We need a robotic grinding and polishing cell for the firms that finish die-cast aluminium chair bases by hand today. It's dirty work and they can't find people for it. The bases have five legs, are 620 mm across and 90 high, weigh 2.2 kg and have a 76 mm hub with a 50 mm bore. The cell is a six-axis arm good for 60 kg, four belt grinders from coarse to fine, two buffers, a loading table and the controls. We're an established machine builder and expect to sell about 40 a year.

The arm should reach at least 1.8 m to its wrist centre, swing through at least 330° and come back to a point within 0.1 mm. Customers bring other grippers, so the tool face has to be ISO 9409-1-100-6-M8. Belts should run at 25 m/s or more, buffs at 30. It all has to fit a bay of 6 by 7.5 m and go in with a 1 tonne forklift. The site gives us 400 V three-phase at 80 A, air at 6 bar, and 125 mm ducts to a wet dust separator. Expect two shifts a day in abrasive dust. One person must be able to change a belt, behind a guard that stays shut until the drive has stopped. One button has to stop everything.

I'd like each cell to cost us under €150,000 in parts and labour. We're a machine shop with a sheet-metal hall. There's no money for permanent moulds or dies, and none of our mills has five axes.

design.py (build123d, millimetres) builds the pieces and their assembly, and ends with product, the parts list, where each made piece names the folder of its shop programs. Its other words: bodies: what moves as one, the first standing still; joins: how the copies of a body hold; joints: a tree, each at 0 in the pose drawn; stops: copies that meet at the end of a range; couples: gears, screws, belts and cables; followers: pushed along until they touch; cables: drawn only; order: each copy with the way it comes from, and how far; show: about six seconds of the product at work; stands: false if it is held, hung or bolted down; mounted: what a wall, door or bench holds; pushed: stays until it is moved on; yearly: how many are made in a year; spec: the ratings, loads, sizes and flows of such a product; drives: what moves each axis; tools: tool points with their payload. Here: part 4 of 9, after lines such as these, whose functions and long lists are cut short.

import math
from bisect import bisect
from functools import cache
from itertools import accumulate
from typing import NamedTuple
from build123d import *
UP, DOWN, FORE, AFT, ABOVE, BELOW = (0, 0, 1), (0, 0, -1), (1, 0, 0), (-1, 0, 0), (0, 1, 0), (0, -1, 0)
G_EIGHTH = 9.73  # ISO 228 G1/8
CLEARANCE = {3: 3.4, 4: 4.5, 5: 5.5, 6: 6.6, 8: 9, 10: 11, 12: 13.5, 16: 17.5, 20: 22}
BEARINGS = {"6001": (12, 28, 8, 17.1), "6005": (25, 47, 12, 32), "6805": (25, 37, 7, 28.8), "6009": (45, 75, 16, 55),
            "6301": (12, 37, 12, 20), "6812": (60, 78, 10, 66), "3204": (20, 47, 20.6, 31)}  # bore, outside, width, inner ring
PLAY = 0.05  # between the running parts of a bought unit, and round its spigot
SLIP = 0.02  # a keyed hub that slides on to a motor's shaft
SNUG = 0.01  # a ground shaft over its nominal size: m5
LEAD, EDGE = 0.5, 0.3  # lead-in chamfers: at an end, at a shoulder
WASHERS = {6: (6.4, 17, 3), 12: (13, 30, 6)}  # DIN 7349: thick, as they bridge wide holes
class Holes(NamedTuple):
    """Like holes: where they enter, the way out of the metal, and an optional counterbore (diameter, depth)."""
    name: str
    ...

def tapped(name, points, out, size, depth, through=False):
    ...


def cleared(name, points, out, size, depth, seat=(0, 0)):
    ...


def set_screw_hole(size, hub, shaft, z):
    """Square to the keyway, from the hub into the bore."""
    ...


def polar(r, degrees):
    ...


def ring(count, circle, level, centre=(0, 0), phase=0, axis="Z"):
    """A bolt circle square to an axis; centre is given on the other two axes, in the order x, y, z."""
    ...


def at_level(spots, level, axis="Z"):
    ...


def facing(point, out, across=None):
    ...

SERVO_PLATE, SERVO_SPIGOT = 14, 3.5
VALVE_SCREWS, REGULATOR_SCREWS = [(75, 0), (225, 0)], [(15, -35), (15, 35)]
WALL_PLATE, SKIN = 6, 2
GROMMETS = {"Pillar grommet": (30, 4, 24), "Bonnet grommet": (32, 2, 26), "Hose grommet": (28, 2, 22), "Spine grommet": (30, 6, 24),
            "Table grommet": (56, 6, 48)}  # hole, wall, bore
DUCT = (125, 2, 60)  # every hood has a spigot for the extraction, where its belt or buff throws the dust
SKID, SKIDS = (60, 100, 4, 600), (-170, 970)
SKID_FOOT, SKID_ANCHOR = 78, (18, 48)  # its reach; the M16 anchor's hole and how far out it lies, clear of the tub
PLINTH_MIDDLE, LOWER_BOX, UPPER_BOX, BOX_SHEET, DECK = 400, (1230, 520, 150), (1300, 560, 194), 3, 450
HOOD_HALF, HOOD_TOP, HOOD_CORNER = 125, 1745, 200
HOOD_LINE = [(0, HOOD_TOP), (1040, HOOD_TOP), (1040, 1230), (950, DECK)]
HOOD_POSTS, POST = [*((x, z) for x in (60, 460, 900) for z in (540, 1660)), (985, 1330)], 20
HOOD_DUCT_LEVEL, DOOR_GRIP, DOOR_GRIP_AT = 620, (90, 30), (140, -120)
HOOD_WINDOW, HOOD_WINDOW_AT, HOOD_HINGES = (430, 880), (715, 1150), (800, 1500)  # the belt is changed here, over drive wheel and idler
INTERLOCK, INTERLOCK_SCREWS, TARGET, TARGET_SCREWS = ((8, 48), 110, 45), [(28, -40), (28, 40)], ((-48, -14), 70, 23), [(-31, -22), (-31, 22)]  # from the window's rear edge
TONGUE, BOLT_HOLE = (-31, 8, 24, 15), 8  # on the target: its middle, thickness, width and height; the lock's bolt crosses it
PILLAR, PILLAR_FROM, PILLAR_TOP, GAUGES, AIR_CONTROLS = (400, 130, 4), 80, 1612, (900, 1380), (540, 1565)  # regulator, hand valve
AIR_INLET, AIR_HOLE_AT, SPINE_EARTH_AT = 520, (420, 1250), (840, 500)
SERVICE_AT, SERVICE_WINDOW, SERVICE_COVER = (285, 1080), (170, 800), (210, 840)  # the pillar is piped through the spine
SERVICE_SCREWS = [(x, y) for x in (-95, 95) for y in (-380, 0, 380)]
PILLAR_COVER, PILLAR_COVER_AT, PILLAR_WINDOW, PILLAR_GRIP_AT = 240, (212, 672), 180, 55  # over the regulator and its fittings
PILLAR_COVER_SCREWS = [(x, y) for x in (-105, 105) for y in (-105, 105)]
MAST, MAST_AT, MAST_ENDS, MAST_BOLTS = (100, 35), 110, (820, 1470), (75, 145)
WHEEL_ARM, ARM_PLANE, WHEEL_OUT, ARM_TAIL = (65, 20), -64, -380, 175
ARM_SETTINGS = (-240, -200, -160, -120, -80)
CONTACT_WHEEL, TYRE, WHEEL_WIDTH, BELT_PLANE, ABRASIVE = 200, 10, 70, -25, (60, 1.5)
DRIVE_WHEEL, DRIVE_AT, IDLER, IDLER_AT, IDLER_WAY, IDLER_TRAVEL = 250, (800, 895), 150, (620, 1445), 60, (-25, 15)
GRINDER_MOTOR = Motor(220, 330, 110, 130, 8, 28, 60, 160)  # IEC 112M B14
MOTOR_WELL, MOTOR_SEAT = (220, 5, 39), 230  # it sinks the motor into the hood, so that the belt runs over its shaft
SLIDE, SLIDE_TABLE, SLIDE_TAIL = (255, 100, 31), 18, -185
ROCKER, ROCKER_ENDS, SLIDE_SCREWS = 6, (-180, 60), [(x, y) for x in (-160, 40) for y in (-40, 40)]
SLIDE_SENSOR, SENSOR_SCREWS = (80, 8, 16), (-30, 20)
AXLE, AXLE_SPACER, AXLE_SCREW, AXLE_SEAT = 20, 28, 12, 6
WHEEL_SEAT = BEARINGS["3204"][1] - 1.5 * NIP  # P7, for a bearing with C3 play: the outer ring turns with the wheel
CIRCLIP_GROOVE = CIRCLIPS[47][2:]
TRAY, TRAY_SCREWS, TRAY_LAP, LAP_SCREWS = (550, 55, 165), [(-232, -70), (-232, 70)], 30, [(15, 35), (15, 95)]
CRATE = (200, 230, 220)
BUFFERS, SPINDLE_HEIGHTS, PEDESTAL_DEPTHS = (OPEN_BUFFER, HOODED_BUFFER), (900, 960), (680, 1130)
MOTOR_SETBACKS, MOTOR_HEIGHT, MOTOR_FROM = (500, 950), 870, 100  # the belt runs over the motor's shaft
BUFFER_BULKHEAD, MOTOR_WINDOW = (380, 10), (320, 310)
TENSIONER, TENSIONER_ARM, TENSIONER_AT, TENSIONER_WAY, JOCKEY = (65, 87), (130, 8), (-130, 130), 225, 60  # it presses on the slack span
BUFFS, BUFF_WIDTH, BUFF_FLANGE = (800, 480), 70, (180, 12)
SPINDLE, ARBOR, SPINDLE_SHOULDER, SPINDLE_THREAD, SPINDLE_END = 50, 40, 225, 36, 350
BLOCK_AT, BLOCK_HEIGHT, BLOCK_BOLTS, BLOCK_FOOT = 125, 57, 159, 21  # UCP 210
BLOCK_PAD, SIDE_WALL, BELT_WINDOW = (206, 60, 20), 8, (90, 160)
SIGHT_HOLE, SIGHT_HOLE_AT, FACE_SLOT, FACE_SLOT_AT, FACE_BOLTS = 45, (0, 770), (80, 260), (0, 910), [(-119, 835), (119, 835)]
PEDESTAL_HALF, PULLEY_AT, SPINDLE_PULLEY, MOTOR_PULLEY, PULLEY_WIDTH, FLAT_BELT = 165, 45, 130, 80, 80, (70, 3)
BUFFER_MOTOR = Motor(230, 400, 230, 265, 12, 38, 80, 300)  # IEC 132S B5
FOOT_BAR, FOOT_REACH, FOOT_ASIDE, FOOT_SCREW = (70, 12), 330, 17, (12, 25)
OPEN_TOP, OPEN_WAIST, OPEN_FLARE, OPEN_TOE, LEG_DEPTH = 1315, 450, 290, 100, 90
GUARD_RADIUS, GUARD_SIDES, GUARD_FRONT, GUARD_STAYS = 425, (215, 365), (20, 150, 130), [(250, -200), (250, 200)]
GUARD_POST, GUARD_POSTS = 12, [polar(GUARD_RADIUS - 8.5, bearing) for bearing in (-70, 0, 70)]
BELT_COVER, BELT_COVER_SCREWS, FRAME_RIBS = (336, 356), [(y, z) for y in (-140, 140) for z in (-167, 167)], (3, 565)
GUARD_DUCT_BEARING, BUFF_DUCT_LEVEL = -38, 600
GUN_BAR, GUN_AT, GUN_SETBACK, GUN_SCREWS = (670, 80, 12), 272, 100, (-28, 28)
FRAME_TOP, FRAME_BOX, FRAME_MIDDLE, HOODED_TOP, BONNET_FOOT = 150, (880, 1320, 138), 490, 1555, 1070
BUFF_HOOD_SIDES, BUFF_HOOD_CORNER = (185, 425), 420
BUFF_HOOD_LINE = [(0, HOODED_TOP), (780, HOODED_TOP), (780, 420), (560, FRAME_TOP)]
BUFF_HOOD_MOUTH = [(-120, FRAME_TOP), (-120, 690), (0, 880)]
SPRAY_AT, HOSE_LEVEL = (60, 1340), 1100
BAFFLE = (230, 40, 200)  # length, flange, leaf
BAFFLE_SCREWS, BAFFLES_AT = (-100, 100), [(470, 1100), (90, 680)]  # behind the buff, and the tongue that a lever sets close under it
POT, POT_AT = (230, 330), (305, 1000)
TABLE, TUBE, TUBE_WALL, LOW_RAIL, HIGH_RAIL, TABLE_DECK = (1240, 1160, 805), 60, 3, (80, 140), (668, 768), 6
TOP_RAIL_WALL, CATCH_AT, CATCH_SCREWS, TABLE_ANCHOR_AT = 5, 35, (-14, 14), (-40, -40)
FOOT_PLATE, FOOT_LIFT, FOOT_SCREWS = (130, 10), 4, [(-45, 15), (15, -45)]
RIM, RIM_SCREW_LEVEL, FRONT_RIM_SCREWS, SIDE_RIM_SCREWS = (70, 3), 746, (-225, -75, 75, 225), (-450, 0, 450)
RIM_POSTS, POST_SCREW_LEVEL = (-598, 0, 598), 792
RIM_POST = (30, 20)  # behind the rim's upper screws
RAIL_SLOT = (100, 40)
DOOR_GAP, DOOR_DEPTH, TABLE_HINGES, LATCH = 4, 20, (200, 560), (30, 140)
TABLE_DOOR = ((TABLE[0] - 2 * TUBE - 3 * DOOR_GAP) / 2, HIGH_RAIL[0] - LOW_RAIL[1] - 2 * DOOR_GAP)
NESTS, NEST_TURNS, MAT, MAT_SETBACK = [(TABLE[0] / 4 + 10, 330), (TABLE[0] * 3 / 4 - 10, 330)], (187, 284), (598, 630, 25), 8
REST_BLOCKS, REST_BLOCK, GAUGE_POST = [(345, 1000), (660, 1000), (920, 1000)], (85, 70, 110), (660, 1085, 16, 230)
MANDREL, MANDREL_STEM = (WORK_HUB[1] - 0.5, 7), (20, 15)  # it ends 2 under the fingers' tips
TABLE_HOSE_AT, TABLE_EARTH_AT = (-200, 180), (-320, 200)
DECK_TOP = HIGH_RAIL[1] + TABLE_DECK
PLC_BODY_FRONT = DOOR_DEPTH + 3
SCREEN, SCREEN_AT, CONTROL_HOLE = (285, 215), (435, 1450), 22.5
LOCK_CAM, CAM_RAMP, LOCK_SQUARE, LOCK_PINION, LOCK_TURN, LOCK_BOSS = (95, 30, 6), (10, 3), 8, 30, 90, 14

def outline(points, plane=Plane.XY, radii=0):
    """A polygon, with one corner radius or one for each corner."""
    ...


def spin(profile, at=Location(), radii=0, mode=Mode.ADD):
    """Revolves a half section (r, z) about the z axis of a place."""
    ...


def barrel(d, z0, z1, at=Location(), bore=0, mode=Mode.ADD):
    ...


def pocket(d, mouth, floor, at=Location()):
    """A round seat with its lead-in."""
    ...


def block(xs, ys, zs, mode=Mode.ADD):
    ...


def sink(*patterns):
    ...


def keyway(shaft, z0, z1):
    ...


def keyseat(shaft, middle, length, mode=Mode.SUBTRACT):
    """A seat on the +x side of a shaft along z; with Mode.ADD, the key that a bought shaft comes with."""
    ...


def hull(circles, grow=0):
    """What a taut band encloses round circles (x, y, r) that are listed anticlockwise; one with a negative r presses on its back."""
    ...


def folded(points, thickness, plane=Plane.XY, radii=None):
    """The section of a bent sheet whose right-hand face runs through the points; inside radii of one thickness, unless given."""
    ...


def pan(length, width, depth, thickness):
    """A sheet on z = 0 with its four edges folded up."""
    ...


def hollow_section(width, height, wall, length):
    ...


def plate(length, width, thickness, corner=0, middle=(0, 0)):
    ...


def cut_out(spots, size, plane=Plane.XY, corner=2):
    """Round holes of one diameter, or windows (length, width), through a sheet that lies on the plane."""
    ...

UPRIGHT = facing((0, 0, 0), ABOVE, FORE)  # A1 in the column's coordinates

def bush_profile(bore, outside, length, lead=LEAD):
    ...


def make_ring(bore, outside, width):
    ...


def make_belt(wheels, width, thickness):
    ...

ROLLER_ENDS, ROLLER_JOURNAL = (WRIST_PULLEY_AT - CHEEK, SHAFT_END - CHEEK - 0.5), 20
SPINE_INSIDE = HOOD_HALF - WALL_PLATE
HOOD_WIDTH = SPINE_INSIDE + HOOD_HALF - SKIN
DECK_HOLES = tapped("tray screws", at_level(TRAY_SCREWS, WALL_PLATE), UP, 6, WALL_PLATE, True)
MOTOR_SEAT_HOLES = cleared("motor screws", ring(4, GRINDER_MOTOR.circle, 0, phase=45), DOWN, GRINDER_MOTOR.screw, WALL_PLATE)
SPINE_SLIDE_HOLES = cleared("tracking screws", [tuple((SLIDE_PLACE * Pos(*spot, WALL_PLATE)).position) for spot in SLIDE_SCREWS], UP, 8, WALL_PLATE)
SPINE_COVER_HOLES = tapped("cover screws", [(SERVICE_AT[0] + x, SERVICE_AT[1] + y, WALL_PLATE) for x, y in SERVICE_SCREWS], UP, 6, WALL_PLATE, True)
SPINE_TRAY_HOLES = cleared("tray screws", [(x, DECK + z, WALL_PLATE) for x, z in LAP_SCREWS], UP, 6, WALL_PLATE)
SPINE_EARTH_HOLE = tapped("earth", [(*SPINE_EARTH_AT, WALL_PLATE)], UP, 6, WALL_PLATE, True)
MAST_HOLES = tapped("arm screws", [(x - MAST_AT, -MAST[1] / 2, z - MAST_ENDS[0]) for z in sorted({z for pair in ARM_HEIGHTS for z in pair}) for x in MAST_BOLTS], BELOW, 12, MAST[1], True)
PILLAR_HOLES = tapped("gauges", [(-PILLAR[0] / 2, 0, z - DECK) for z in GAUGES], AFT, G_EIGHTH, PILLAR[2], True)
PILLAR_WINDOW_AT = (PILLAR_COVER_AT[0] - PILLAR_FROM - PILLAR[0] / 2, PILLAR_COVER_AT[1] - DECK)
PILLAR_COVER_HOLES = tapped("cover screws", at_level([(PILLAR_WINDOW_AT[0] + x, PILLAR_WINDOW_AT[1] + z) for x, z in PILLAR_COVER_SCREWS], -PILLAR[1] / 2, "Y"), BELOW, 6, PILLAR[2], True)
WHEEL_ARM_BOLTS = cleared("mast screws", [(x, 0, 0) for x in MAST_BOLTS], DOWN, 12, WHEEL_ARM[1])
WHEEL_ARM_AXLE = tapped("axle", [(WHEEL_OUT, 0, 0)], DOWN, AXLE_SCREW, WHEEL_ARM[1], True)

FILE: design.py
WHEEL_ARM_SETTINGS = Holes("setting holes", [(x, 0, 0) for x in ARM_SETTINGS], DOWN, 11, WHEEL_ARM[1])


@cache
def make_skid():
    with BuildPart() as skid:
        hollow_section(*SKID)
    return skid.part


@cache
def make_skid_foot():
    """It caps the skid's end, and takes the anchor where a drill can stand over it."""
    with BuildPart() as foot:
        extrude(folded([(0, SKID[1]), (0, 0), (SKID_FOOT, 0)], WALL_PLATE, Plane.XZ), SKID[0] / 2, both=True)
        cut_out([(SKID_ANCHOR[1], 0)], SKID_ANCHOR[0])
    return foot.part


def sheet_pan(size, thickness):
    with BuildPart() as part:
        pan(*size, thickness)
    return part.part


@cache
def make_grinder_footing():
    return sheet_pan(LOWER_BOX, BOX_SHEET)


@cache
def make_grinder_tub():
    return sheet_pan(UPPER_BOX, BOX_SHEET)


@cache
def make_grinder_deck():
    with BuildPart() as deck:
        plate(*UPPER_BOX[:2], WALL_PLATE, 4, (PLINTH_MIDDLE, 0))
        sink(DECK_HOLES)
    return deck.part


def hood_side():
    return outline([(0, DECK), *HOOD_LINE[::-1]], radii=(0, 0, 2 * SKIN, HOOD_CORNER + SKIN, 0))


def duct_place(low, high, level, across):
    """On the inner face of a wrap's rear wall, which rises from low to high; z points out."""
    rise = (Vector(high) - Vector(low)).normalized()
    spot = Vector(low) + rise * (level - low[1]) / rise.Y + Vector(0, 0, across)
    return facing(spot, (rise.Y, -rise.X, 0), UP) * Pos(0, 0, -SKIN)


HOOD_DUCT = duct_place(HOOD_LINE[3], HOOD_LINE[2], HOOD_DUCT_LEVEL, HOOD_HALF - SKIN - BELT_PLANE)


def duct_hole(at):
    barrel(DUCT[0], -SKIN, DUCT[2], at, mode=Mode.SUBTRACT)


def make_duct_spigot():
    return make_ring(DUCT[0] - 2 * DUCT[1], DUCT[0], DUCT[2])


@cache
def make_spine():
    with BuildPart() as spine:
        extrude(hood_side(), WALL_PLATE)
        cut_out([DRIVE_AT], MOTOR_WELL[0] - 2 * MOTOR_WELL[1])
        cut_out([AIR_HOLE_AT], GROMMETS["Spine grommet"][0])  # air lines from the pillar
        cut_out([SERVICE_AT], SERVICE_WINDOW, corner=20)
        sink(SPINE_SLIDE_HOLES, SPINE_COVER_HOLES, SPINE_TRAY_HOLES, SPINE_EARTH_HOLE)
    return spine.part


def make_motor_well():
    return make_ring(MOTOR_WELL[0] - 2 * MOTOR_WELL[1], MOTOR_WELL[0], MOTOR_WELL[2])


@cache
def make_motor_seat():
    with BuildPart() as seat:
        barrel(MOTOR_SEAT, 0, WALL_PLATE, bore=GRINDER_MOTOR.spigot + 0.6)
        sink(MOTOR_SEAT_HOLES)
    return seat.part


@cache
def make_rocker_bar():
    with BuildPart() as bar:
        plate(ROCKER, ROCKER, ROCKER_ENDS[1] - ROCKER_ENDS[0])
    return bar.part


@cache
def make_service_cover():
    with BuildPart() as cover:
        plate(*SERVICE_COVER, SKIN, 10)
        cut_out(SERVICE_SCREWS, CLEARANCE[6])
    return cover.part


@cache
def make_hood_wrap():
    with BuildPart() as wrap:
        extrude(folded(HOOD_LINE[::-1], SKIN, radii=(SKIN, HOOD_CORNER)), HOOD_WIDTH)
        duct_hole(HOOD_DUCT)
    return wrap.part


HOOD_DOOR, LATCH_EDGE = [side - 2 * DOOR_GAP for side in HOOD_WINDOW], HOOD_WINDOW[0] / 2


@cache
def make_hood_side():  # a fixed guard, screwed to the posts
    with BuildPart() as side:
        extrude(hood_side(), SKIN)
        cut_out(HOOD_POSTS, CLEARANCE[8])
        cut_out([HOOD_WINDOW_AT], HOOD_WINDOW)
        cut_out([(HOOD_WINDOW_AT[0] + LATCH_EDGE + x, HOOD_WINDOW_AT[1] + y) for x, y in INTERLOCK_SCREWS], CLEARANCE[5])
    return side.part


@cache
def make_hood_door():  # hinged at its front edge, so that it opens to the aisle behind the grinders
    with BuildPart() as door:
        pan(*HOOD_DOOR, DOOR_DEPTH, SKIN)
        cut_out([DOOR_GRIP_AT], DOOR_GRIP)
        cut_out([(LATCH_EDGE + x, y) for x, y in TARGET_SCREWS], CLEARANCE[5])
    return door.part


INTERLOCK_THREADS, TARGET_THREADS = (tapped("screws", at_level(spots, 0), DOWN, 5, 10) for spots in (INTERLOCK_SCREWS, TARGET_SCREWS))


@cache
def make_door_interlock():
    """It stands inside the hood's side, and reaches behind the door as its stop. The door's tongue enters it, and a sprung bolt locks that; the bolt is drawn back here."""
    (xs, length, height), ((reach, _), width, gap), (middle, thickness, across, rise) = INTERLOCK, TARGET, TONGUE
    with BuildPart() as interlock:
        block(xs, (-length / 2, length / 2), (0, height))
        block((reach, xs[1]), (-width / 2, width / 2), (gap, height))
        block((middle - thickness / 2 - 2, middle + thickness / 2 + 4), (-across / 2 - 2, across / 2 + 2), (gap, gap + rise + 2), Mode.SUBTRACT)  # the tongue swings out to the rear
        sink(INTERLOCK_THREADS)
    return interlock.part


@cache
def make_door_target():
    (xs, width, height), (middle, thickness, across, rise) = TARGET, TONGUE
    with BuildPart() as target:
        block(xs, (-width / 2, width / 2), (0, height))
        block((middle - thickness / 2, middle + thickness / 2), (-across / 2, across / 2), (height, height + rise))
        barrel(BOLT_HOLE, *xs, facing((0, 0, height + rise / 2), FORE), mode=Mode.SUBTRACT)
        sink(TARGET_THREADS)
    return target.part


@cache
def make_door_grip():
    """A recessed pull that snaps into its window."""
    (length, width), depth = DOOR_GRIP, 22
    with BuildPart() as grip:
        plate(length + 14, width + 14, SKIN, 6)
        with BuildSketch():
            RectangleRounded(length - 0.4, width - 0.4, 3)
        extrude(amount=-depth)
        block((-length / 2 - 0.5, length / 2 + 0.5), (-6, 6), (-SKIN - 3, -SKIN))
        block((2 - length / 2, length / 2 - 2), (2 - width / 2, width / 2 - 2), (SKIN - depth, SKIN), Mode.SUBTRACT)
    return grip.part


def post_holes(size, length):
    return tapped("end", [(0, 0, length)], UP, size, 1.5 * size)


def post(diameter, length, size):
    """A round bar, tapped at its upper end."""
    with BuildPart() as part:
        barrel(diameter, 0, length)
        sink(post_holes(size, length))
    return part.part


@cache
def make_hood_post():
    return post(POST, HOOD_WIDTH, 8)


@cache
def make_mast():
    with BuildPart() as mast:
        plate(*MAST, MAST_ENDS[1] - MAST_ENDS[0])
        sink(MAST_HOLES)
    return mast.part


@cache
def make_pillar():
    x, y = PILLAR[0] / 2, PILLAR[1] / 2
    with BuildPart() as pillar:
        extrude(folded([(-x, y), (-x, -y), (x, -y), (x, y)], PILLAR[2]), PILLAR_TOP - DECK - BOX_SHEET)
        cut_out([(0, AIR_INLET - DECK)], GROMMETS["Pillar grommet"][0], Plane.YZ.offset(x))  # air line
        cut_out([(0, z - DECK) for z in AIR_CONTROLS], CONTROL_HOLE, Plane.YZ.offset(-x))
        cut_out([PILLAR_WINDOW_AT], (PILLAR_WINDOW, PILLAR_WINDOW), Plane.XZ.offset(y), 10)
        sink(PILLAR_HOLES, PILLAR_COVER_HOLES)
    return pillar.part


@cache
def make_pillar_cover():
    with BuildPart() as cover:
        plate(PILLAR_COVER, PILLAR_COVER, SKIN, 6)
        cut_out(PILLAR_COVER_SCREWS, CLEARANCE[6])
        cut_out([(PILLAR_GRIP_AT, 0)], DOOR_GRIP[::-1])
    return cover.part


@cache
def make_pillar_cap():
    with BuildPart() as cap:
        plate(*PILLAR[:2], BOX_SHEET, 2 * PILLAR[2])
    return cap.part


@cache
def make_wheel_arm():
    half, nose = WHEEL_ARM[0] / 2, 48
    with BuildPart() as arm:
        extrude(outline([(WHEEL_OUT, -half), (ARM_TAIL, -half), (ARM_TAIL, half), (WHEEL_OUT, half)], radii=(0, 5, 5, 0)), WHEEL_ARM[1])
        barrel(2 * nose, 0, WHEEL_ARM[1], Pos(WHEEL_OUT, 0))
        sink(WHEEL_ARM_BOLTS, WHEEL_ARM_AXLE, WHEEL_ARM_SETTINGS)
        pocket(AXLE, 0, AXLE_SEAT, Pos(WHEEL_OUT, 0))
    return arm.part


WHEEL_RACE = BEARINGS["3204"][2]
RACE_AT, WHEEL_FROM = (WHEEL_WIDTH - WHEEL_RACE) / 2, -BELT_PLANE - WHEEL_WIDTH / 2
SPACER_LENGTH, JOURNAL = -ARM_PLANE - WHEEL_FROM - RACE_AT - WHEEL_RACE, AXLE - SNUG  # g6
JOURNAL_ENDS = ((LEAD - WHEEL_RACE, 0), (SPACER_LENGTH, SPACER_LENGTH + AXLE_SEAT - LEAD))  # in the bearing, in the arm


def stub_profile(journal):
    (start, shoulder), (face, end), bore, r = *JOURNAL_ENDS, WASHERS[AXLE_SCREW][0] / 2, journal / 2
    return [(bore, start), (r - LEAD, start), (r, start + LEAD), (r, shoulder), (AXLE_SPACER / 2, shoulder), (AXLE_SPACER / 2, face), (r, face), (r, end - LEAD), (r - LEAD, end), (bore, end)]


def rim_line(diameter, crown):
    r, edge = diameter / 2, max(crown, LEAD)
    return [(r - edge, 0), (r, 20 if crown else LEAD), (r, WHEEL_WIDTH - (20 if crown else LEAD)), (r - edge, WHEEL_WIDTH)]


def wheel_profile(diameter, crown=0):
    dish, web = diameter / 2 - 22, 18
    return [(dish, 0), *rim_line(diameter, crown), (dish, WHEEL_WIDTH), (dish, WHEEL_WIDTH - web), (WHEEL_SEAT / 2 + LEAD, WHEEL_WIDTH - web), (WHEEL_SEAT / 2, WHEEL_WIDTH - web - LEAD),
            (WHEEL_SEAT / 2, RACE_AT), (20, RACE_AT), (20, web), (dish, web)]


CONTACT_PROFILE, IDLER_PROFILE = wheel_profile(CONTACT_WHEEL - 2 * TYRE), wheel_profile(IDLER, 1)
CIRCLIP_AT = RACE_AT + WHEEL_RACE
DRIVE_DISH, DRIVE_HUB_END, DRIVE_BORE = 28, 85, GRINDER_MOTOR.shaft + SLIP
DRIVE_SET_HOLE = set_screw_hole(8, 60, GRINDER_MOTOR.shaft, (WHEEL_WIDTH + DRIVE_HUB_END) / 2)
DRIVE_PROFILE = [(DRIVE_WHEEL / 2 - 12, 0), *rim_line(DRIVE_WHEEL, 1), (30, WHEEL_WIDTH), (30, DRIVE_HUB_END - 1), (29, DRIVE_HUB_END), (DRIVE_BORE / 2 + LEAD, DRIVE_HUB_END),
                 (DRIVE_BORE / 2, DRIVE_HUB_END - LEAD), (DRIVE_BORE / 2, DRIVE_DISH), (DRIVE_WHEEL / 2 - 12, DRIVE_DISH)]


def free_wheel(profile):
    """Its bearing lies between a shoulder and a circlip."""
    with BuildPart() as wheel:
        spin(profile)
        barrel(CIRCLIP_GROOVE[0], CIRCLIP_AT, CIRCLIP_AT + CIRCLIP_GROOVE[1], mode=Mode.SUBTRACT)
    return wheel.part


@cache
def make_contact_wheel():
    return free_wheel(CONTACT_PROFILE)


@cache
def make_tyre():
    with BuildPart() as tyre:
        barrel(CONTACT_WHEEL, 0, WHEEL_WIDTH, bore=CONTACT_WHEEL - 2 * TYRE)
    return tyre.part


@cache
def make_idler():  # crowned, so that the belt tracks
    return free_wheel(IDLER_PROFILE)


@cache
def make_drive_wheel():
    with BuildPart() as wheel:
        spin(DRIVE_PROFILE)
        keyway(GRINDER_MOTOR.shaft, DRIVE_DISH, DRIVE_HUB_END)
        sink(DRIVE_SET_HOLE)
    return wheel.part


@cache
def make_axle_spacer():  # a ground stub, piloted in its arm; the screw through it only clamps
    with BuildPart() as spacer:
        spin(stub_profile(JOURNAL))
    return spacer.part


@cache
def make_tray():
    (length, tip, root), half = TRAY, SPINE_INSIDE
    with BuildPart() as tray:
        extrude(folded([(-half, root), (-half, 0), (half, 0), (half, root)], SKIN, Plane.YZ.offset(-length)), length + TRAY_LAP, dir=FORE)
        extrude(outline([(-length, 0), (TRAY_LAP, 0), (TRAY_LAP, root), (0, root), (-length, tip)], Plane.XZ), half, both=True, mode=Mode.INTERSECT)
        cut_out(TRAY_SCREWS, CLEARANCE[6])
        cut_out(LAP_SCREWS, CLEARANCE[6], Plane.XZ.offset(half))
    return tray.part


def abrasive_wheels(heights):
    return [(*DRIVE_AT, DRIVE_WHEEL / 2), (*IDLER_AT, IDLER / 2), *[(WHEEL_OUT, z, CONTACT_WHEEL / 2) for z in heights[::-1]]]


def make_abrasive_belt(heights):
    return make_belt(abrasive_wheels(heights), *ABRASIVE)


def motor_holes(motor):
    if motor.flange < motor.body:
        return tapped("face", ring(4, motor.circle, 0, phase=45), DOWN, motor.screw, 16)
    return cleared("flange", ring(4, motor.circle, SERVO_PLATE, phase=45), UP, motor.screw, SERVO_PLATE)


@cache
def make_motor_frame(motor):
    r, cowl, journal = motor.body / 2, motor.length - 90, motor.shaft / 2 + PLAY
    with BuildPart() as frame:
        spin([(0, -SERVO_SPIGOT), (motor.spigot / 2, -SERVO_SPIGOT), (motor.spigot / 2, 0), (motor.flange / 2, 0), (motor.flange / 2, SERVO_PLATE), (79, SERVO_PLATE), (r - 14, 50),
              (r - 14, cowl), (r, cowl), (r, motor.length), (0, motor.length)], radii=(0, 0, 0, 0, 0, 0, 0, 0, 0, 25, 0))
        with BuildSketch(Plane.XY.offset(55)), PolarLocations(r - 9, 18):
            Rectangle(16, 5)
        extrude(amount=cowl - 55)
        block((-50, 50), (r - 25, r + 35), (70, 180))
        spin([(0, -SERVO_SPIGOT), (journal, -SERVO_SPIGOT), (journal, 60 - PLAY), (r / 2 + 0.5, 60 - PLAY), (r / 2 + 0.5, cowl - 30 + PLAY), (journal, cowl - 30 + PLAY), (journal, cowl + 1), (0, cowl + 1)],
             mode=Mode.SUBTRACT)
        sink(motor_holes(motor))
    return frame.part


@cache
def make_motor_rotor(motor):
    cowl = motor.length - 90
    with BuildPart() as rotor:
        barrel(motor.shaft, -motor.reach, cowl)
        barrel(motor.body / 2, 60, cowl - 30)
        keyseat(motor.shaft, -motor.reach * 0.6, motor.reach * 0.6, Mode.ADD)
    return rotor.part


SLIDE_THREADS = tapped("tracking screws", at_level(SLIDE_SCREWS, SLIDE[2]), UP, 8, 16)
SLIDE_AXLE = tapped("axle", [(0, 0, AXLE_SEAT - SLIDE_TABLE)], DOWN, AXLE_SCREW, 17)
SENSOR_THREADS = tapped("sensor screws", [(x, -SLIDE[1] / 2, SLIDE[2] / 2) for x in SENSOR_SCREWS], BELOW, 4, 10)
SENSOR_HOLES = cleared("screws", [(x, y - SLIDE_SENSOR[1], z) for x, y, z in SENSOR_THREADS.points], BELOW, 4, SLIDE_SENSOR[1])


def slide_guide(play):
    side = [(20 + play, 0), (20 + play, 10 - play), (30 + play, 10 - play), (30 + play, 22 + play)]
    return side + [(-y, z) for y, z in side[::-1]]


@cache
def make_slide_body():
    with BuildPart() as body:
        plate(*SLIDE, 4, (SLIDE_TAIL + SLIDE[0] / 2, 0))
        extrude(outline(slide_guide(PLAY), Plane.YZ.offset(IDLER_TRAVEL[0] - 45)), 90 + IDLER_TRAVEL[1] - IDLER_TRAVEL[0], mode=Mode.SUBTRACT)
        sink(SLIDE_THREADS, SENSOR_THREADS)
    return body.part


@cache
def make_slide_sensor():
    """It reads the magnet in the slide's piston: the idler drops when the air fails, and runs to the top when the belt breaks."""
    (length, thickness, height), side, middle = SLIDE_SENSOR, -SLIDE[1] / 2, SLIDE[2] / 2
    with BuildPart() as sensor:
        block((-length / 2, length / 2), (side - thickness, side), (middle - height / 2, middle + height / 2))
        sink(SENSOR_HOLES)
    return sensor.part


@cache
def make_slide_table():
    with BuildPart() as table:
        block((-45, 45), (-45, 45), (-SLIDE_TABLE, -PLAY))
        extrude(outline(slide_guide(0), Plane.YZ.offset(-45)).moved(Pos(0, 0, -PLAY / 2)), 90)
        block((-45, 45), (-20, 20), (-1, 1))
        pocket(AXLE, -SLIDE_TABLE, AXLE_SEAT - SLIDE_TABLE)
        sink(SLIDE_AXLE)
    return table.part


@cache
def make_gauge():
    with BuildPart() as gauge:
        spin([(0, -10), (G_EIGHTH / 2, -10), (G_EIGHTH / 2, 0), (12, 0), (12, 8), (33, 8), (33, 34), (29, 34), (29, 31), (0, 31)])
    return gauge.part


@cache
def make_crate():
    length, width, height = CRATE
    with BuildPart() as crate:
        plate(length, width, height, 12)
        block((4 - length / 2, length / 2 - 4), (8 - width / 2, width / 2 - 8), (4, height), Mode.SUBTRACT)
        for plane, count in ((Plane.XZ, 5), (Plane.YZ, 6)):
            with BuildSketch(plane), Locations((0, height / 2)), GridLocations(32, 62, count, 3):
                Rectangle(14, 46)
            extrude(amount=width, both=True, mode=Mode.SUBTRACT)
    return crate.part


# ======================================================================================================================
# Buffers. Face plates lie in a front view (x, height); side plates in an end view (y, height).
# ======================================================================================================================

END_VIEW = Location(Plane.YZ)
SPINDLE_SETBACK = -BLOCK_PAD[2] - BLOCK_HEIGHT
WALL_ENDS = ((OPEN_WAIST, OPEN_TOP - WALL_PLATE), (FRAME_TOP, BONNET_FOOT))
OPEN_FLANK = [(OPEN_FLARE, FOOT_BAR[1]), (OPEN_FLARE, OPEN_TOE), (PEDESTAL_HALF, OPEN_WAIST)]
FOOT_LENGTHS = (2 * FOOT_REACH, FRAME_BOX[0] + 160)
PAD_HOLES = tapped("pillow block bolts", [(0, BLOCK_PAD[2] / 2, (BLOCK_PAD[0] + way * BLOCK_BOLTS) / 2) for way in (-1, 1)], ABOVE, 16, BLOCK_PAD[2], True)
GUN_BAR_HOLES = tapped("gun screws", [(0, -GUN_BAR[2] / 2, GUN_BAR[0] / 2 + way * GUN_AT + x) for way in (-1, 1) for x in GUN_SCREWS], BELOW, 8, GUN_BAR[2], True)
FACE_HOLES = tapped("face bolts", at_level(FACE_BOLTS, WALL_PLATE), UP, 12, WALL_PLATE, True)
STAY = (30, GUARD_SIDES[0] - PEDESTAL_HALF)


def face_plate(side, which):
    extrude(outline(side + [(-x, z) for x, z in side[::-1]]), WALL_PLATE)
    cut_out([(PULLEY_AT, SPINDLE_HEIGHTS[which])], BELT_WINDOW, corner=20)


@cache
def make_open_face():
    with BuildPart() as face:
        face_plate([*OPEN_FLANK, (PEDESTAL_HALF, WALL_ENDS[0][1])], 0)
        cut_out([SIGHT_HOLE_AT], SIGHT_HOLE)
    return face.part


@cache
def make_hooded_face():
    with BuildPart() as face:
        face_plate([(PEDESTAL_HALF, FRAME_TOP), (PEDESTAL_HALF, 600), (BUFF_HOOD_SIDES[0] - 1, 700), (BUFF_HOOD_SIDES[0] - 1, BONNET_FOOT)], 1)
        cut_out([FACE_SLOT_AT], FACE_SLOT, corner=FACE_SLOT[0] / 2 - 2)
        sink(FACE_HOLES)
    return face.part


WALL_EARTHS = [(depth - 60, low + 60) for depth, (low, _) in zip(PEDESTAL_DEPTHS, WALL_ENDS)]


def wall_holes(which):
    spots = [(MOTOR_SETBACKS[which] + y, MOTOR_HEIGHT + z) for y, z in BELT_COVER_SCREWS]
    return tapped("cover and earth screws", at_level([*spots, WALL_EARTHS[which]], SIDE_WALL), UP, 6, SIDE_WALL, True)


@cache
def make_belt_cover():
    with BuildPart() as cover:
        plate(*BELT_COVER, SKIN, 10)
        cut_out(BELT_COVER_SCREWS, CLEARANCE[6])
    return cover.part


def pedestal_wall(which):
    """The motor passes through the right wall; the same window in the left one gives a way to the belt and its tensioner."""
    (low, high), depth = WALL_ENDS[which], PEDESTAL_DEPTHS[which]
    with BuildPart() as wall:
        plate(depth - 2 * WALL_PLATE, high - low, SIDE_WALL, 0, (depth / 2, (low + high) / 2))
        cut_out([(MOTOR_SETBACKS[which], MOTOR_HEIGHT)], MOTOR_WINDOW, corner=20)
        sink(wall_holes(which))
    return wall.part


BULKHEAD_HOLES = tapped("motor and tensioner bolts", [*ring(4, BUFFER_MOTOR.circle, 0, phase=45), (*TENSIONER_AT, 0)], UP, BUFFER_MOTOR.screw, BUFFER_BULKHEAD[1], True)


def pedestal_bulkhead(which):
    """Between the two faces; the origin is the middle of the motor's seat."""
    (height, thickness), depth = BUFFER_BULKHEAD, PEDESTAL_DEPTHS[which]
    with BuildPart() as bulkhead:
        plate(depth - 2 * WALL_PLATE, height, -thickness, 0, (depth / 2 - MOTOR_SETBACKS[which], 0))
        cut_out([(0, 0)], BUFFER_MOTOR.spigot + 0.6)
        sink(BULKHEAD_HOLES)
    return bulkhead.part


def make_open_bulkhead():
    return pedestal_bulkhead(0)


def make_hooded_bulkhead():
    return pedestal_bulkhead(1)


@cache
def make_open_wall():
    return pedestal_wall(0)


@cache
def make_hooded_wall():
    return pedestal_wall(1)


def pedestal_top(which):
    with BuildPart() as top:
        plate(2 * PEDESTAL_HALF, PEDESTAL_DEPTHS[which], WALL_PLATE, 2)
    return top.part


def make_open_top():
    return pedestal_top(0)


def make_hooded_top():
    return pedestal_top(1)


@cache
def make_flare():
    with BuildPart() as flare:
        extrude(folded(OPEN_FLANK, BOX_SHEET), LEG_DEPTH / 2, both=True)
    return flare.part


def foot_holes(length):
    ends = lambda x: [(x, FOOT_BAR[1] / 2, z) for z in (20, length - 20)]
    return Holes("anchors", ends(FOOT_ASIDE), ABOVE, 14, FOOT_BAR[1]), tapped("levelling screws", ends(-FOOT_ASIDE), ABOVE, FOOT_SCREW[0], FOOT_BAR[1], True)


def foot_bar(length):
    with BuildPart() as bar:
        plate(*FOOT_BAR, length)
        sink(*foot_holes(length))
    return bar.part


@cache
def make_open_foot():
    return foot_bar(FOOT_LENGTHS[0])


@cache
def make_hooded_foot():
    return foot_bar(FOOT_LENGTHS[1])


def make_buffer_frame():
    return sheet_pan(FRAME_BOX, BOX_SHEET)


@cache
def make_frame_rib():  # carries the pedestal across the frame
    half, depth, relief = FRAME_BOX[0] / 2 - BOX_SHEET, FRAME_BOX[2] - BOX_SHEET, 10
    side = [(half, -depth), (half, -relief), (half - relief, 0)]
    with BuildPart() as rib:
        extrude(outline(side + [(-x, z) for x, z in side[::-1]]), WALL_PLATE)
    return rib.part


@cache
def make_bearing_pad():
    with BuildPart() as pad:
        plate(*BLOCK_PAD[1:], BLOCK_PAD[0])
        sink(PAD_HOLES)
    return pad.part


def make_gun_bar():
    with BuildPart() as bar:
        plate(*GUN_BAR[1:], GUN_BAR[0])
        sink(GUN_BAR_HOLES)
    return bar.part


@cache
def make_stay():
    return post(*STAY, 12)


GUARD_ANGLE = math.degrees(math.acos(GUARD_FRONT[0] / GUARD_RADIUS))


@cache
def make_guard_side():
    _, throat, gap = GUARD_FRONT
    with BuildPart() as side:
        with BuildSketch():
            with BuildLine():
                rim = ThreePointArc(polar(GUARD_RADIUS, -GUARD_ANGLE), (GUARD_RADIUS, 0), polar(GUARD_RADIUS, GUARD_ANGLE))
                Polyline(rim @ 1, (throat, gap), (throat, -gap), rim @ 0)
            make_face()
        extrude(amount=SKIN)
    return side.part


GUARD_WIDTH = GUARD_SIDES[1] - GUARD_SIDES[0] - 2 * SKIN
GUARD_DUCT = Rot(0, 0, GUARD_DUCT_BEARING) * facing((GUARD_RADIUS - 7, 0, GUARD_WIDTH / 2), FORE, UP)
BUFF_HOOD_WIDTH = BUFF_HOOD_SIDES[1] - BUFF_HOOD_SIDES[0] - 2 * SKIN
BUFF_DUCT = duct_place(BUFF_HOOD_LINE[2], BUFF_HOOD_LINE[1], BUFF_DUCT_LEVEL, BUFF_HOOD_WIDTH / 2)


@cache
def make_guard_door():
    """The outer side, which comes off to change the buff."""
    with BuildPart() as door:
        add(make_guard_side())
        cut_out(GUARD_POSTS, CLEARANCE[6])
    return door.part


@cache
def make_guard_post():
    return post(GUARD_POST, GUARD_WIDTH, 6)


@cache
def make_guard_wrap():
    with BuildPart() as wrap:
        section = outline([(GUARD_RADIUS - SKIN, 0), (GUARD_RADIUS, 0), (GUARD_RADIUS, GUARD_WIDTH), (GUARD_RADIUS - SKIN, GUARD_WIDTH)], Plane.XZ)
        revolve(Rot(0, 0, -GUARD_ANGLE) * section, Axis.Z, 2 * GUARD_ANGLE)
        with BuildSketch(Plane(GUARD_DUCT)):
            SlotOverall(DUCT[0] + 0.4, DUCT[0], 90)  # cut flat, it closes on the spigot when rolled
        extrude(amount=DUCT[2], mode=Mode.SUBTRACT)
    return wrap.part


@cache
def make_buff_hood_side():
    with BuildPart() as side:
        extrude(outline([*BUFF_HOOD_LINE, *BUFF_HOOD_MOUTH], radii=(0, BUFF_HOOD_CORNER + SKIN, 2 * SKIN, 0, 0, 0, 0)), SKIN)
        cut_out([(SPRAY_AT[0], HOSE_LEVEL)], GROMMETS["Hose grommet"][0])
        cut_out([(y, z + rise) for y, z in BAFFLES_AT for rise in BAFFLE_SCREWS if z + rise > BAFFLES_AT[1][1]], CLEARANCE[6])
    return side.part


@cache
def make_buff_hood_wrap():
    with BuildPart() as wrap:
        extrude(folded(BUFF_HOOD_LINE[::-1], SKIN, radii=(SKIN, BUFF_HOOD_CORNER)), BUFF_HOOD_WIDTH)
        duct_hole(BUFF_DUCT)
    return wrap.part


@cache
def make_baffle():
    """It stands across the hood, and strips the dust from the air that the buff carries round."""
    length, flange, leaf = BAFFLE
    with BuildPart() as baffle:
        extrude(folded([(-flange / 2, 0), (flange / 2, 0), (flange / 2, leaf)], SKIN, Plane.XZ), length / 2, both=True)
        cut_out([(0, y) for y in BAFFLE_SCREWS], CLEARANCE[6])
    return baffle.part


@cache
def make_clamping_lever():
    with BuildPart() as lever:
        spin([(0, -12), (3, -12), (3, 0), (8, 0), (8, 24), (0, 24)])
        with BuildSketch(Plane.XY.offset(16)), Locations((0, -30)):
            SlotOverall(74, 12, 90)
        extrude(amount=7)
    return lever.part


def make_bonnet():
    foot, rear = BONNET_FOOT + WALL_PLATE, BUFF_HOOD_LINE[1][0]
    with BuildPart() as bonnet:
        extrude(folded([(rear, foot), (rear, HOODED_TOP), (0, HOODED_TOP), (0, foot)], SKIN, radii=(BUFF_HOOD_CORNER, SKIN)), BUFF_HOOD_SIDES[0], both=True)
        cut_out([(HOSE_LEVEL, 0)], GROMMETS["Bonnet grommet"][0], Plane((rear, 0, 0), ABOVE, FORE))  # hoses
    return bonnet.part


NUT_SEAT = SPINDLE_SHOULDER + 2 * BUFF_FLANGE[1] + BUFF_WIDTH
SPINDLE_JOURNAL = SPINDLE + 0.02  # m5
SPINDLE_END_PROFILE = [(SPINDLE_JOURNAL / 2, SPINDLE_SHOULDER - 1), (SPINDLE / 2 - 1, SPINDLE_SHOULDER), (ARBOR / 2, SPINDLE_SHOULDER), (ARBOR / 2, NUT_SEAT - 6), (16.5, NUT_SEAT - 6),
                       (16.5, NUT_SEAT - 1), (SPINDLE_THREAD / 2, NUT_SEAT - 1), (SPINDLE_THREAD / 2, SPINDLE_END - 1.5), (SPINDLE_THREAD / 2 - 1.5, SPINDLE_END), (0, SPINDLE_END)]
SPINDLE_PROFILE = [(r, -z) for r, z in SPINDLE_END_PROFILE[::-1]] + SPINDLE_END_PROFILE
SPINDLE_KEY = (PULLEY_AT, 56)
BUFF_FLANGE_PROFILE = [(ARBOR / 2 + 0.05, 0), (BUFF_FLANGE[0] / 2, 0), (BUFF_FLANGE[0] / 2, 4), (40, BUFF_FLANGE[1]), (ARBOR / 2 + 0.05, BUFF_FLANGE[1])]
SPINDLE_PULLEY_PROFILE = bush_profile(SPINDLE - 0.08, SPINDLE_PULLEY, PULLEY_WIDTH, 1)  # shrunk on
MOTOR_BORE, MOTOR_SET_HOLE = BUFFER_MOTOR.shaft + SLIP, set_screw_hole(8, MOTOR_PULLEY, BUFFER_MOTOR.shaft, PULLEY_WIDTH / 2)
MOTOR_PULLEY_PROFILE = [(MOTOR_BORE / 2, 0), (MOTOR_PULLEY / 2 - 1, 0), (MOTOR_PULLEY / 2, 20), (MOTOR_PULLEY / 2, PULLEY_WIDTH - 20), (MOTOR_PULLEY / 2 - 1, PULLEY_WIDTH),
                        (MOTOR_BORE / 2 + LEAD, PULLEY_WIDTH), (MOTOR_BORE / 2, PULLEY_WIDTH - LEAD)]


@cache
def make_spindle():  # M36 x 2, right-handed at +z and left-handed at -z
    with BuildPart() as spindle:
        spin(SPINDLE_PROFILE)
        keyseat(SPINDLE, *SPINDLE_KEY)
    return spindle.part


@cache
def make_buff_flange():
    with BuildPart() as flange:
        spin(BUFF_FLANGE_PROFILE)
    return flange.part


@cache
def make_spindle_pulley():
    with BuildPart() as pulley:
        spin(SPINDLE_PULLEY_PROFILE)
        keyway(SPINDLE, 0, PULLEY_WIDTH)
    return pulley.part


@cache
def make_motor_pulley():  # crowned
    with BuildPart() as pulley:
        spin(MOTOR_PULLEY_PROFILE)
        keyway(BUFFER_MOTOR.shaft, 0, PULLEY_WIDTH)
        sink(MOTOR_SET_HOLE)
    return pulley.part

def flat_pulleys(which):
    motor = Vector(MOTOR_SETBACKS[which] - SPINDLE_SETBACK, MOTOR_HEIGHT - SPINDLE_HEIGHTS[which])
    jockey = motor + Vector(TENSIONER_AT) + Vector(polar(TENSIONER_ARM[0], TENSIONER_WAY))
    return [(0, 0, SPINDLE_PULLEY / 2), (motor.X, motor.Y, MOTOR_PULLEY / 2), (jockey.X, jockey.Y, -JOCKEY / 2 - FLAT_BELT[1])]


def make_flat_belt(which):
    return make_belt(flat_pulleys(which), *FLAT_BELT)


JOCKEY_AXIS, JOCKEY_FROM, TENSIONER_END = Pos(TENSIONER_ARM[0], 0), MOTOR_FROM - BUFFER_BULKHEAD[1] - PULLEY_AT - PULLEY_WIDTH / 2, TENSIONER[1] + TENSIONER_ARM[1]
JOCKEY_RACE = (JOCKEY_FROM + 10, JOCKEY_FROM + PULLEY_WIDTH - 10)
TENSIONER_BOLT = cleared("screw", [(0, 0, TENSIONER_END)], UP, 12, TENSIONER_END, (20, 6))


@cache
def make_tensioner():
    """A rubber torsion spring lies in its body: it is wound up against the belt with a spanner, and clamped by its screw. Its arm is drawn as one with it"""
    with BuildPart() as tensioner:
        barrel(TENSIONER[0], 0, TENSIONER[1])
        extrude(Pos(0, 0, TENSIONER[1]) * hull([(0, 0, TENSIONER[0] / 2 - 4), (TENSIONER_ARM[0], 0, ROLLER_JOURNAL)]), TENSIONER_ARM[1], dir=UP)
        barrel(ROLLER_JOURNAL, JOCKEY_FROM, TENSIONER[1], JOCKEY_AXIS)
        barrel(ROLLER_JOURNAL + 6, *JOCKEY_RACE, JOCKEY_AXIS)
        sink(TENSIONER_BOLT)
    return tensioner.part


@cache
def make_tensioner_roller():
    with BuildPart() as roller:
        barrel(JOCKEY, JOCKEY_FROM, JOCKEY_FROM + PULLEY_WIDTH, bore=ROLLER_JOURNAL + 2 * PLAY)
        barrel(ROLLER_JOURNAL + 6 + 2 * PLAY, JOCKEY_RACE[0] - PLAY, JOCKEY_RACE[1] + PLAY, mode=Mode.SUBTRACT)
    return roller.part


BLOCK_HOLES = cleared("bolts", [(BLOCK_HEIGHT - BLOCK_FOOT, way * BLOCK_BOLTS / 2, 0) for way in (-1, 1)], AFT, 16, BLOCK_FOOT)


@cache
def make_pillow_block():
    with BuildPart() as housing:
        block((BLOCK_HEIGHT - BLOCK_FOOT, BLOCK_HEIGHT), (-BLOCK_PAD[0] / 2, BLOCK_PAD[0] / 2), (-BLOCK_PAD[1] / 2, BLOCK_PAD[1] / 2))
        block((0, BLOCK_HEIGHT), (-55, 55), (-19, 19))
        barrel(112, -19, 19)
        barrel(66 + 2 * PLAY, -30, 30, mode=Mode.SUBTRACT)
        barrel(80, -10 - PLAY, 10 + PLAY, mode=Mode.SUBTRACT)
        sink(BLOCK_HOLES)
    return housing.part


@cache
def make_pillow_ring():
    with BuildPart() as inner:
        barrel(66, -26, 26, bore=SPINDLE)
        barrel(80 - 2 * PLAY, -10, 10, bore=SPINDLE)
    return inner.part


BUFF_DISC = 2


def make_buff(diameter):
    r, width = diameter / 2, BUFF_WIDTH - 2 * BUFF_DISC
    with BuildPart() as buff:
        spin([(ARBOR / 2 + 0.1, 0), (r, 0), (r, width), (ARBOR / 2 + 0.1, width)], radii=(0, 12, 12, 0))
    return buff.part


@cache
def make_buff_disc(diameter):
    return make_ring(ARBOR + 0.2, diameter * 0.6, BUFF_DISC)


GUN_BOLTS = cleared("screws", [(x, -10, GUN_BAR[1] / 2) for x in GUN_SCREWS], BELOW, 8, 10)


@cache
def make_compound_gun():
    """Its foot lies against y = 0; the nozzle reaches forward to the guard's mouth, and points down at the buff's crown."""
    reach = SPINDLE_SETBACK - GUN_SETBACK
    with BuildPart() as gun:
        block((-40, 40), (-10, 0), (4, 270))
        block((-18, 18), (-70, -10), (15, 130))
        block((-38, 38), (-85, -10), (130, 215))
        spin([(0, 215), (27, 215), (27, 345), (33, 345), (33, 360), (20, 360), (20, 400), (26, 400), (26, 485), (0, 485)], Pos(0, -45))
        barrel(10, 215, 400, Pos(-30, -75))
        barrel(16, 60, -reach, facing((0, 0, 32), BELOW))
        spin([(0, 5), (5, 5), (10, 16), (10, 44), (0, 44)], Pos(0, reach))
        sink(GUN_BOLTS)
    return gun.part


@cache
def make_spray_gun():
    """Its stud points along -z, its nozzle along -y."""
    with BuildPart() as gun:
        barrel(12, -14, 0)
        barrel(24, 0, 30)
        spin([(0, -105), (8, -105), (20, -70), (20, -45), (26, -45), (26, 40), (15, 40), (15, 65), (0, 65)], Pos(0, 0, 42) * UPRIGHT)
    return gun.part


POT_PORTS = (-40, 0, 40)  # compound, air, compound


def make_compound_pot():
    r, height = POT[0] / 2, POT[1]
    with BuildPart() as pot:
        spin([(0, 0), (r - 5, 0), (r - 5, height - 30), (r, height - 30), (r, height - 15), (r - 40, height), (0, height)])
        for x in POT_PORTS:
            barrel(22, height, height + 25, Pos(x, 40))
    return pot.part


# ======================================================================================================================
# Loading table
# ======================================================================================================================

LEG_FOOT, HIGH_RAIL_DEPTH, PANEL_HEIGHT = FOOT_LIFT + FOOT_PLATE[1], HIGH_RAIL[1] - HIGH_RAIL[0], HIGH_RAIL[0] - LOW_RAIL[1]
LONG_RAIL, SIDE_RAIL = (side - 2 * TUBE for side in TABLE[:2])
RIM_DROP = RIM_SCREW_LEVEL - sum(HIGH_RAIL) / 2
RIM_SPOTS = [0, *(way * TABLE[0] / 4 + x for way in (-1, 1) for x in FRONT_RIM_SCREWS)]
LONG_RAIL_HOLES = tapped("rim screws", [(-TUBE / 2, RIM_DROP, LONG_RAIL / 2 + x) for x in RIM_SPOTS], AFT, 5, TOP_RAIL_WALL, True)
LEG_SCREW_AT = (TABLE[0] - TUBE) / 2 - RIM_POSTS[2]
LEG_HOLES = [tapped("rim screws", [(*spot, RIM_SCREW_LEVEL - LEG_FOOT)], out, 5, TUBE_WALL, True) for spot, out in (((LEG_SCREW_AT, -TUBE / 2), BELOW), ((-TUBE / 2, LEG_SCREW_AT), AFT))]
RIM_POST_HOLE = tapped("rim screw", [(0, -RIM_POST[1] / 2, POST_SCREW_LEVEL - DECK_TOP)], BELOW, 5, 8)
FRONT_RIM_HOLES = [*((x, RIM_SCREW_LEVEL) for x in (*RIM_SPOTS, *RIM_POSTS[::2])), *((x, POST_SCREW_LEVEL) for x in RIM_POSTS)]
SIDE_RIM_HOLES, RIM_MIDDLE = [(x, RIM_SCREW_LEVEL) for x in SIDE_RIM_SCREWS], TABLE[2] - RIM[0] / 2
SIDE_RAIL_HOLES = tapped("rim screws", [(-TUBE / 2, RIM_DROP, SIDE_RAIL / 2 + x) for x in SIDE_RIM_SCREWS], AFT, 5, TOP_RAIL_WALL, True)
LOW_RAIL_HOLES = tapped("catch screws", [(0, TUBE / 2, LONG_RAIL / 2 + way * CATCH_AT + x) for way in (-1, 1) for x in CATCH_SCREWS], ABOVE, 3, TUBE_WALL, True)
FOOT_PLATE_HOLES = tapped("levelling screws", at_level(FOOT_SCREWS, FOOT_PLATE[1]), UP, 16, FOOT_PLATE[1], True)
DECK_FITTINGS = [*REST_BLOCKS, GAUGE_POST[:2]]
BACK_PANEL_HOLES = tapped("valve screws", at_level(VALVE_SCREWS + REGULATOR_SCREWS, WALL_PLATE), UP, 5, WALL_PLATE, True)
TABLE_EARTH_HOLE = tapped("earth", [(*TABLE_EARTH_AT, WALL_PLATE)], UP, 6, WALL_PLATE, True)
DOOR_SHEET, TABLE_LATCH_AT = 1.5, (55 - TABLE_DOOR[0] / 2, -25)


def square_tube(height, length, *holes, wall=TUBE_WALL):
    with BuildPart() as tube:
        hollow_section(TUBE, height, wall, length)
        sink(*holes)
    return tube.part


@cache
def make_table_leg():
    return square_tube(TUBE, HIGH_RAIL[1] - LEG_FOOT, *LEG_HOLES)


@cache
def make_long_top_rail():
    return square_tube(HIGH_RAIL_DEPTH, LONG_RAIL, LONG_RAIL_HOLES, wall=TOP_RAIL_WALL)


@cache
def make_side_top_rail():
    return square_tube(HIGH_RAIL_DEPTH, SIDE_RAIL, SIDE_RAIL_HOLES, wall=TOP_RAIL_WALL)


@cache
def make_long_low_rail():
    return square_tube(TUBE, LONG_RAIL, LOW_RAIL_HOLES)


def rail_slot(inset=0):
    with BuildSketch(Plane((inset - TUBE / 2, 0, SIDE_RAIL / 2), UP, AFT)) as slot:
        RectangleRounded(*RAIL_SLOT, 8)
    return slot.sketch.face()


@cache
def make_side_low_rail():
    with BuildPart() as rail:
        hollow_section(TUBE, TUBE, TUBE_WALL, SIDE_RAIL)
        extrude(rail_slot(), TUBE_WALL, dir=FORE, mode=Mode.SUBTRACT)
    return rail.part


@cache
def make_foot_plate():
    with BuildPart() as foot:
        plate(FOOT_PLATE[0], FOOT_PLATE[0], FOOT_PLATE[1], 20)
        cut_out([TABLE_ANCHOR_AT], 14)
        sink(FOOT_PLATE_HOLES)
    return foot.part


@cache
def make_table_side():
    with BuildPart() as side:
        plate(SIDE_RAIL, PANEL_HEIGHT, SKIN)
    return side.part


def make_table_back():
    with BuildPart() as back:
        plate(LONG_RAIL, PANEL_HEIGHT, BACK_PANEL_HOLES.depth)
        cut_out([TABLE_HOSE_AT], GROMMETS["Table grommet"][0])
        sink(BACK_PANEL_HOLES, TABLE_EARTH_HOLE)
    return back.part


def make_table_deck():
    with BuildPart() as deck:
        plate(*TABLE[:2], TABLE_DECK, 2 * TUBE_WALL, (TABLE[0] / 2, TABLE[1] / 2))
        cut_out(DECK_FITTINGS, CLEARANCE[8])
    return deck.part


def rim_strip(length, screws):
    with BuildPart() as strip:
        plate(length, *RIM, 2)
        cut_out([(x, z - RIM_MIDDLE) for x, z in screws], CLEARANCE[5])
    return strip.part


@cache
def make_front_rim():
    return rim_strip(TABLE[0], FRONT_RIM_HOLES)


@cache
def make_side_rim():
    return rim_strip(TABLE[1], SIDE_RIM_HOLES)


@cache
def make_rim_post():
    with BuildPart() as part:
        plate(*RIM_POST, TABLE[2] - DECK_TOP)
        sink(RIM_POST_HOLE)
    return part.part


def make_left_door():
    return sheet_pan((*TABLE_DOOR, DOOR_DEPTH), DOOR_SHEET)


def make_right_door():
    with BuildPart() as door:
        pan(*TABLE_DOOR, DOOR_DEPTH, DOOR_SHEET)
        cut_out([TABLE_LATCH_AT], CONTROL_HOLE)
    return door.part


@cache
def make_mat():
    with BuildPart() as mat:
        plate(*MAT, 10)
    return mat.part


DECK_THREAD = tapped("deck screw", [(0, 0, 0)], DOWN, 8, 22)
STEM_HOLE = Holes("mandrel", [(0, 0, REST_BLOCK[2])], UP, MANDREL_STEM[0], MANDREL_STEM[1] + 2, through=False)
MANDREL_PROFILE = [(0, -MANDREL_STEM[1]), (MANDREL_STEM[0] / 2 - PLAY, -MANDREL_STEM[1]), (MANDREL_STEM[0] / 2 - PLAY, 0), (MANDREL[0] / 2, 0), (MANDREL[0] / 2, MANDREL[1] - 3),
                   (MANDREL[0] / 2 - 2, MANDREL[1]), (0, MANDREL[1])]
REST_PROFILE = [(0, 0), (REST_BLOCK[0] / 2, 0), (REST_BLOCK[0] / 2, 45), (REST_BLOCK[1] / 2, 70), (REST_BLOCK[1] / 2, REST_BLOCK[2] - 2), (REST_BLOCK[1] / 2 - 2, REST_BLOCK[2]), (0, REST_BLOCK[2])]


@cache
def make_mandrel():  # centres the chair base by the top of its bore
    with BuildPart() as mandrel:
        spin(MANDREL_PROFILE)
    return mandrel.part


@cache
def make_rest_block():
    with BuildPart() as rest:
        spin(REST_PROFILE)
        sink(DECK_THREAD, STEM_HOLE)
    return rest.part


def make_teaching_pin():
    with BuildPart() as pin:
        barrel(GAUGE_POST[2], 0, GAUGE_POST[3])
        sink(DECK_THREAD)
    return pin.part


@cache
def make_door_catch():
    """It stands on the low rail; its magnet meets the inside of the door, and stops it."""
    with BuildPart() as catch:
        block((-20, 20), (-8, 12), (0, 5))
        block((-8, 8), (-8, 12), (0, 22))
        block((-8, 8), (DOOR_SHEET - TUBE / 2, 0), (8, 22))
        cut_out([(x, 0) for x in CATCH_SCREWS], CLEARANCE[3])
    return catch.part


KNUCKLE, HINGE_LEAF = Pos(0, -7), 20


@cache
def make_hinge_frame():
    """The leaves lie on y = 0; this one toward -x."""
    with BuildPart() as leaf:
        barrel(6, -30, 30, KNUCKLE)
        for ends in ((-30, -15), (15, 30)):
            barrel(12, *ends, KNUCKLE)
            block((-HINGE_LEAF, -2), (-4, 0), ends)
    return leaf.part


@cache
def make_hinge_leaf():
    with BuildPart() as leaf:
        barrel(12, PLAY - 15, 15 - PLAY, KNUCKLE)
        block((2, HINGE_LEAF - 2), (-4, 0), (PLAY - 15, 15 - PLAY))
        barrel(6 + 2 * PLAY, -15, 15, KNUCKLE, mode=Mode.SUBTRACT)
    return leaf.part


def panel_stem(depth=30):
    barrel(22, -depth, 0)


def handle_lever(foot):
    block((-9, 9), (-80, 35), (foot, 18))


def handle_dish():
    plate(*LATCH, 6, 8, (0, -20))
    panel_stem(16)


def make_door_handle():
    with BuildPart() as handle:
        handle_dish()
        handle_lever(6)
    return handle.part


# The cabinet's lock lies along z, inward from the door's face; its rods run along y.
CAM_SEAT, CASE_SEAT, KEY_AT = -PLC_BODY_FRONT - SKIN, -SKIN - LOCK_BOSS, -64
CAM_THREAD = tapped("cam screw", [(0, 0, CAM_SEAT - LOCK_CAM[2] + 0.5)], DOWN, 6, 11)
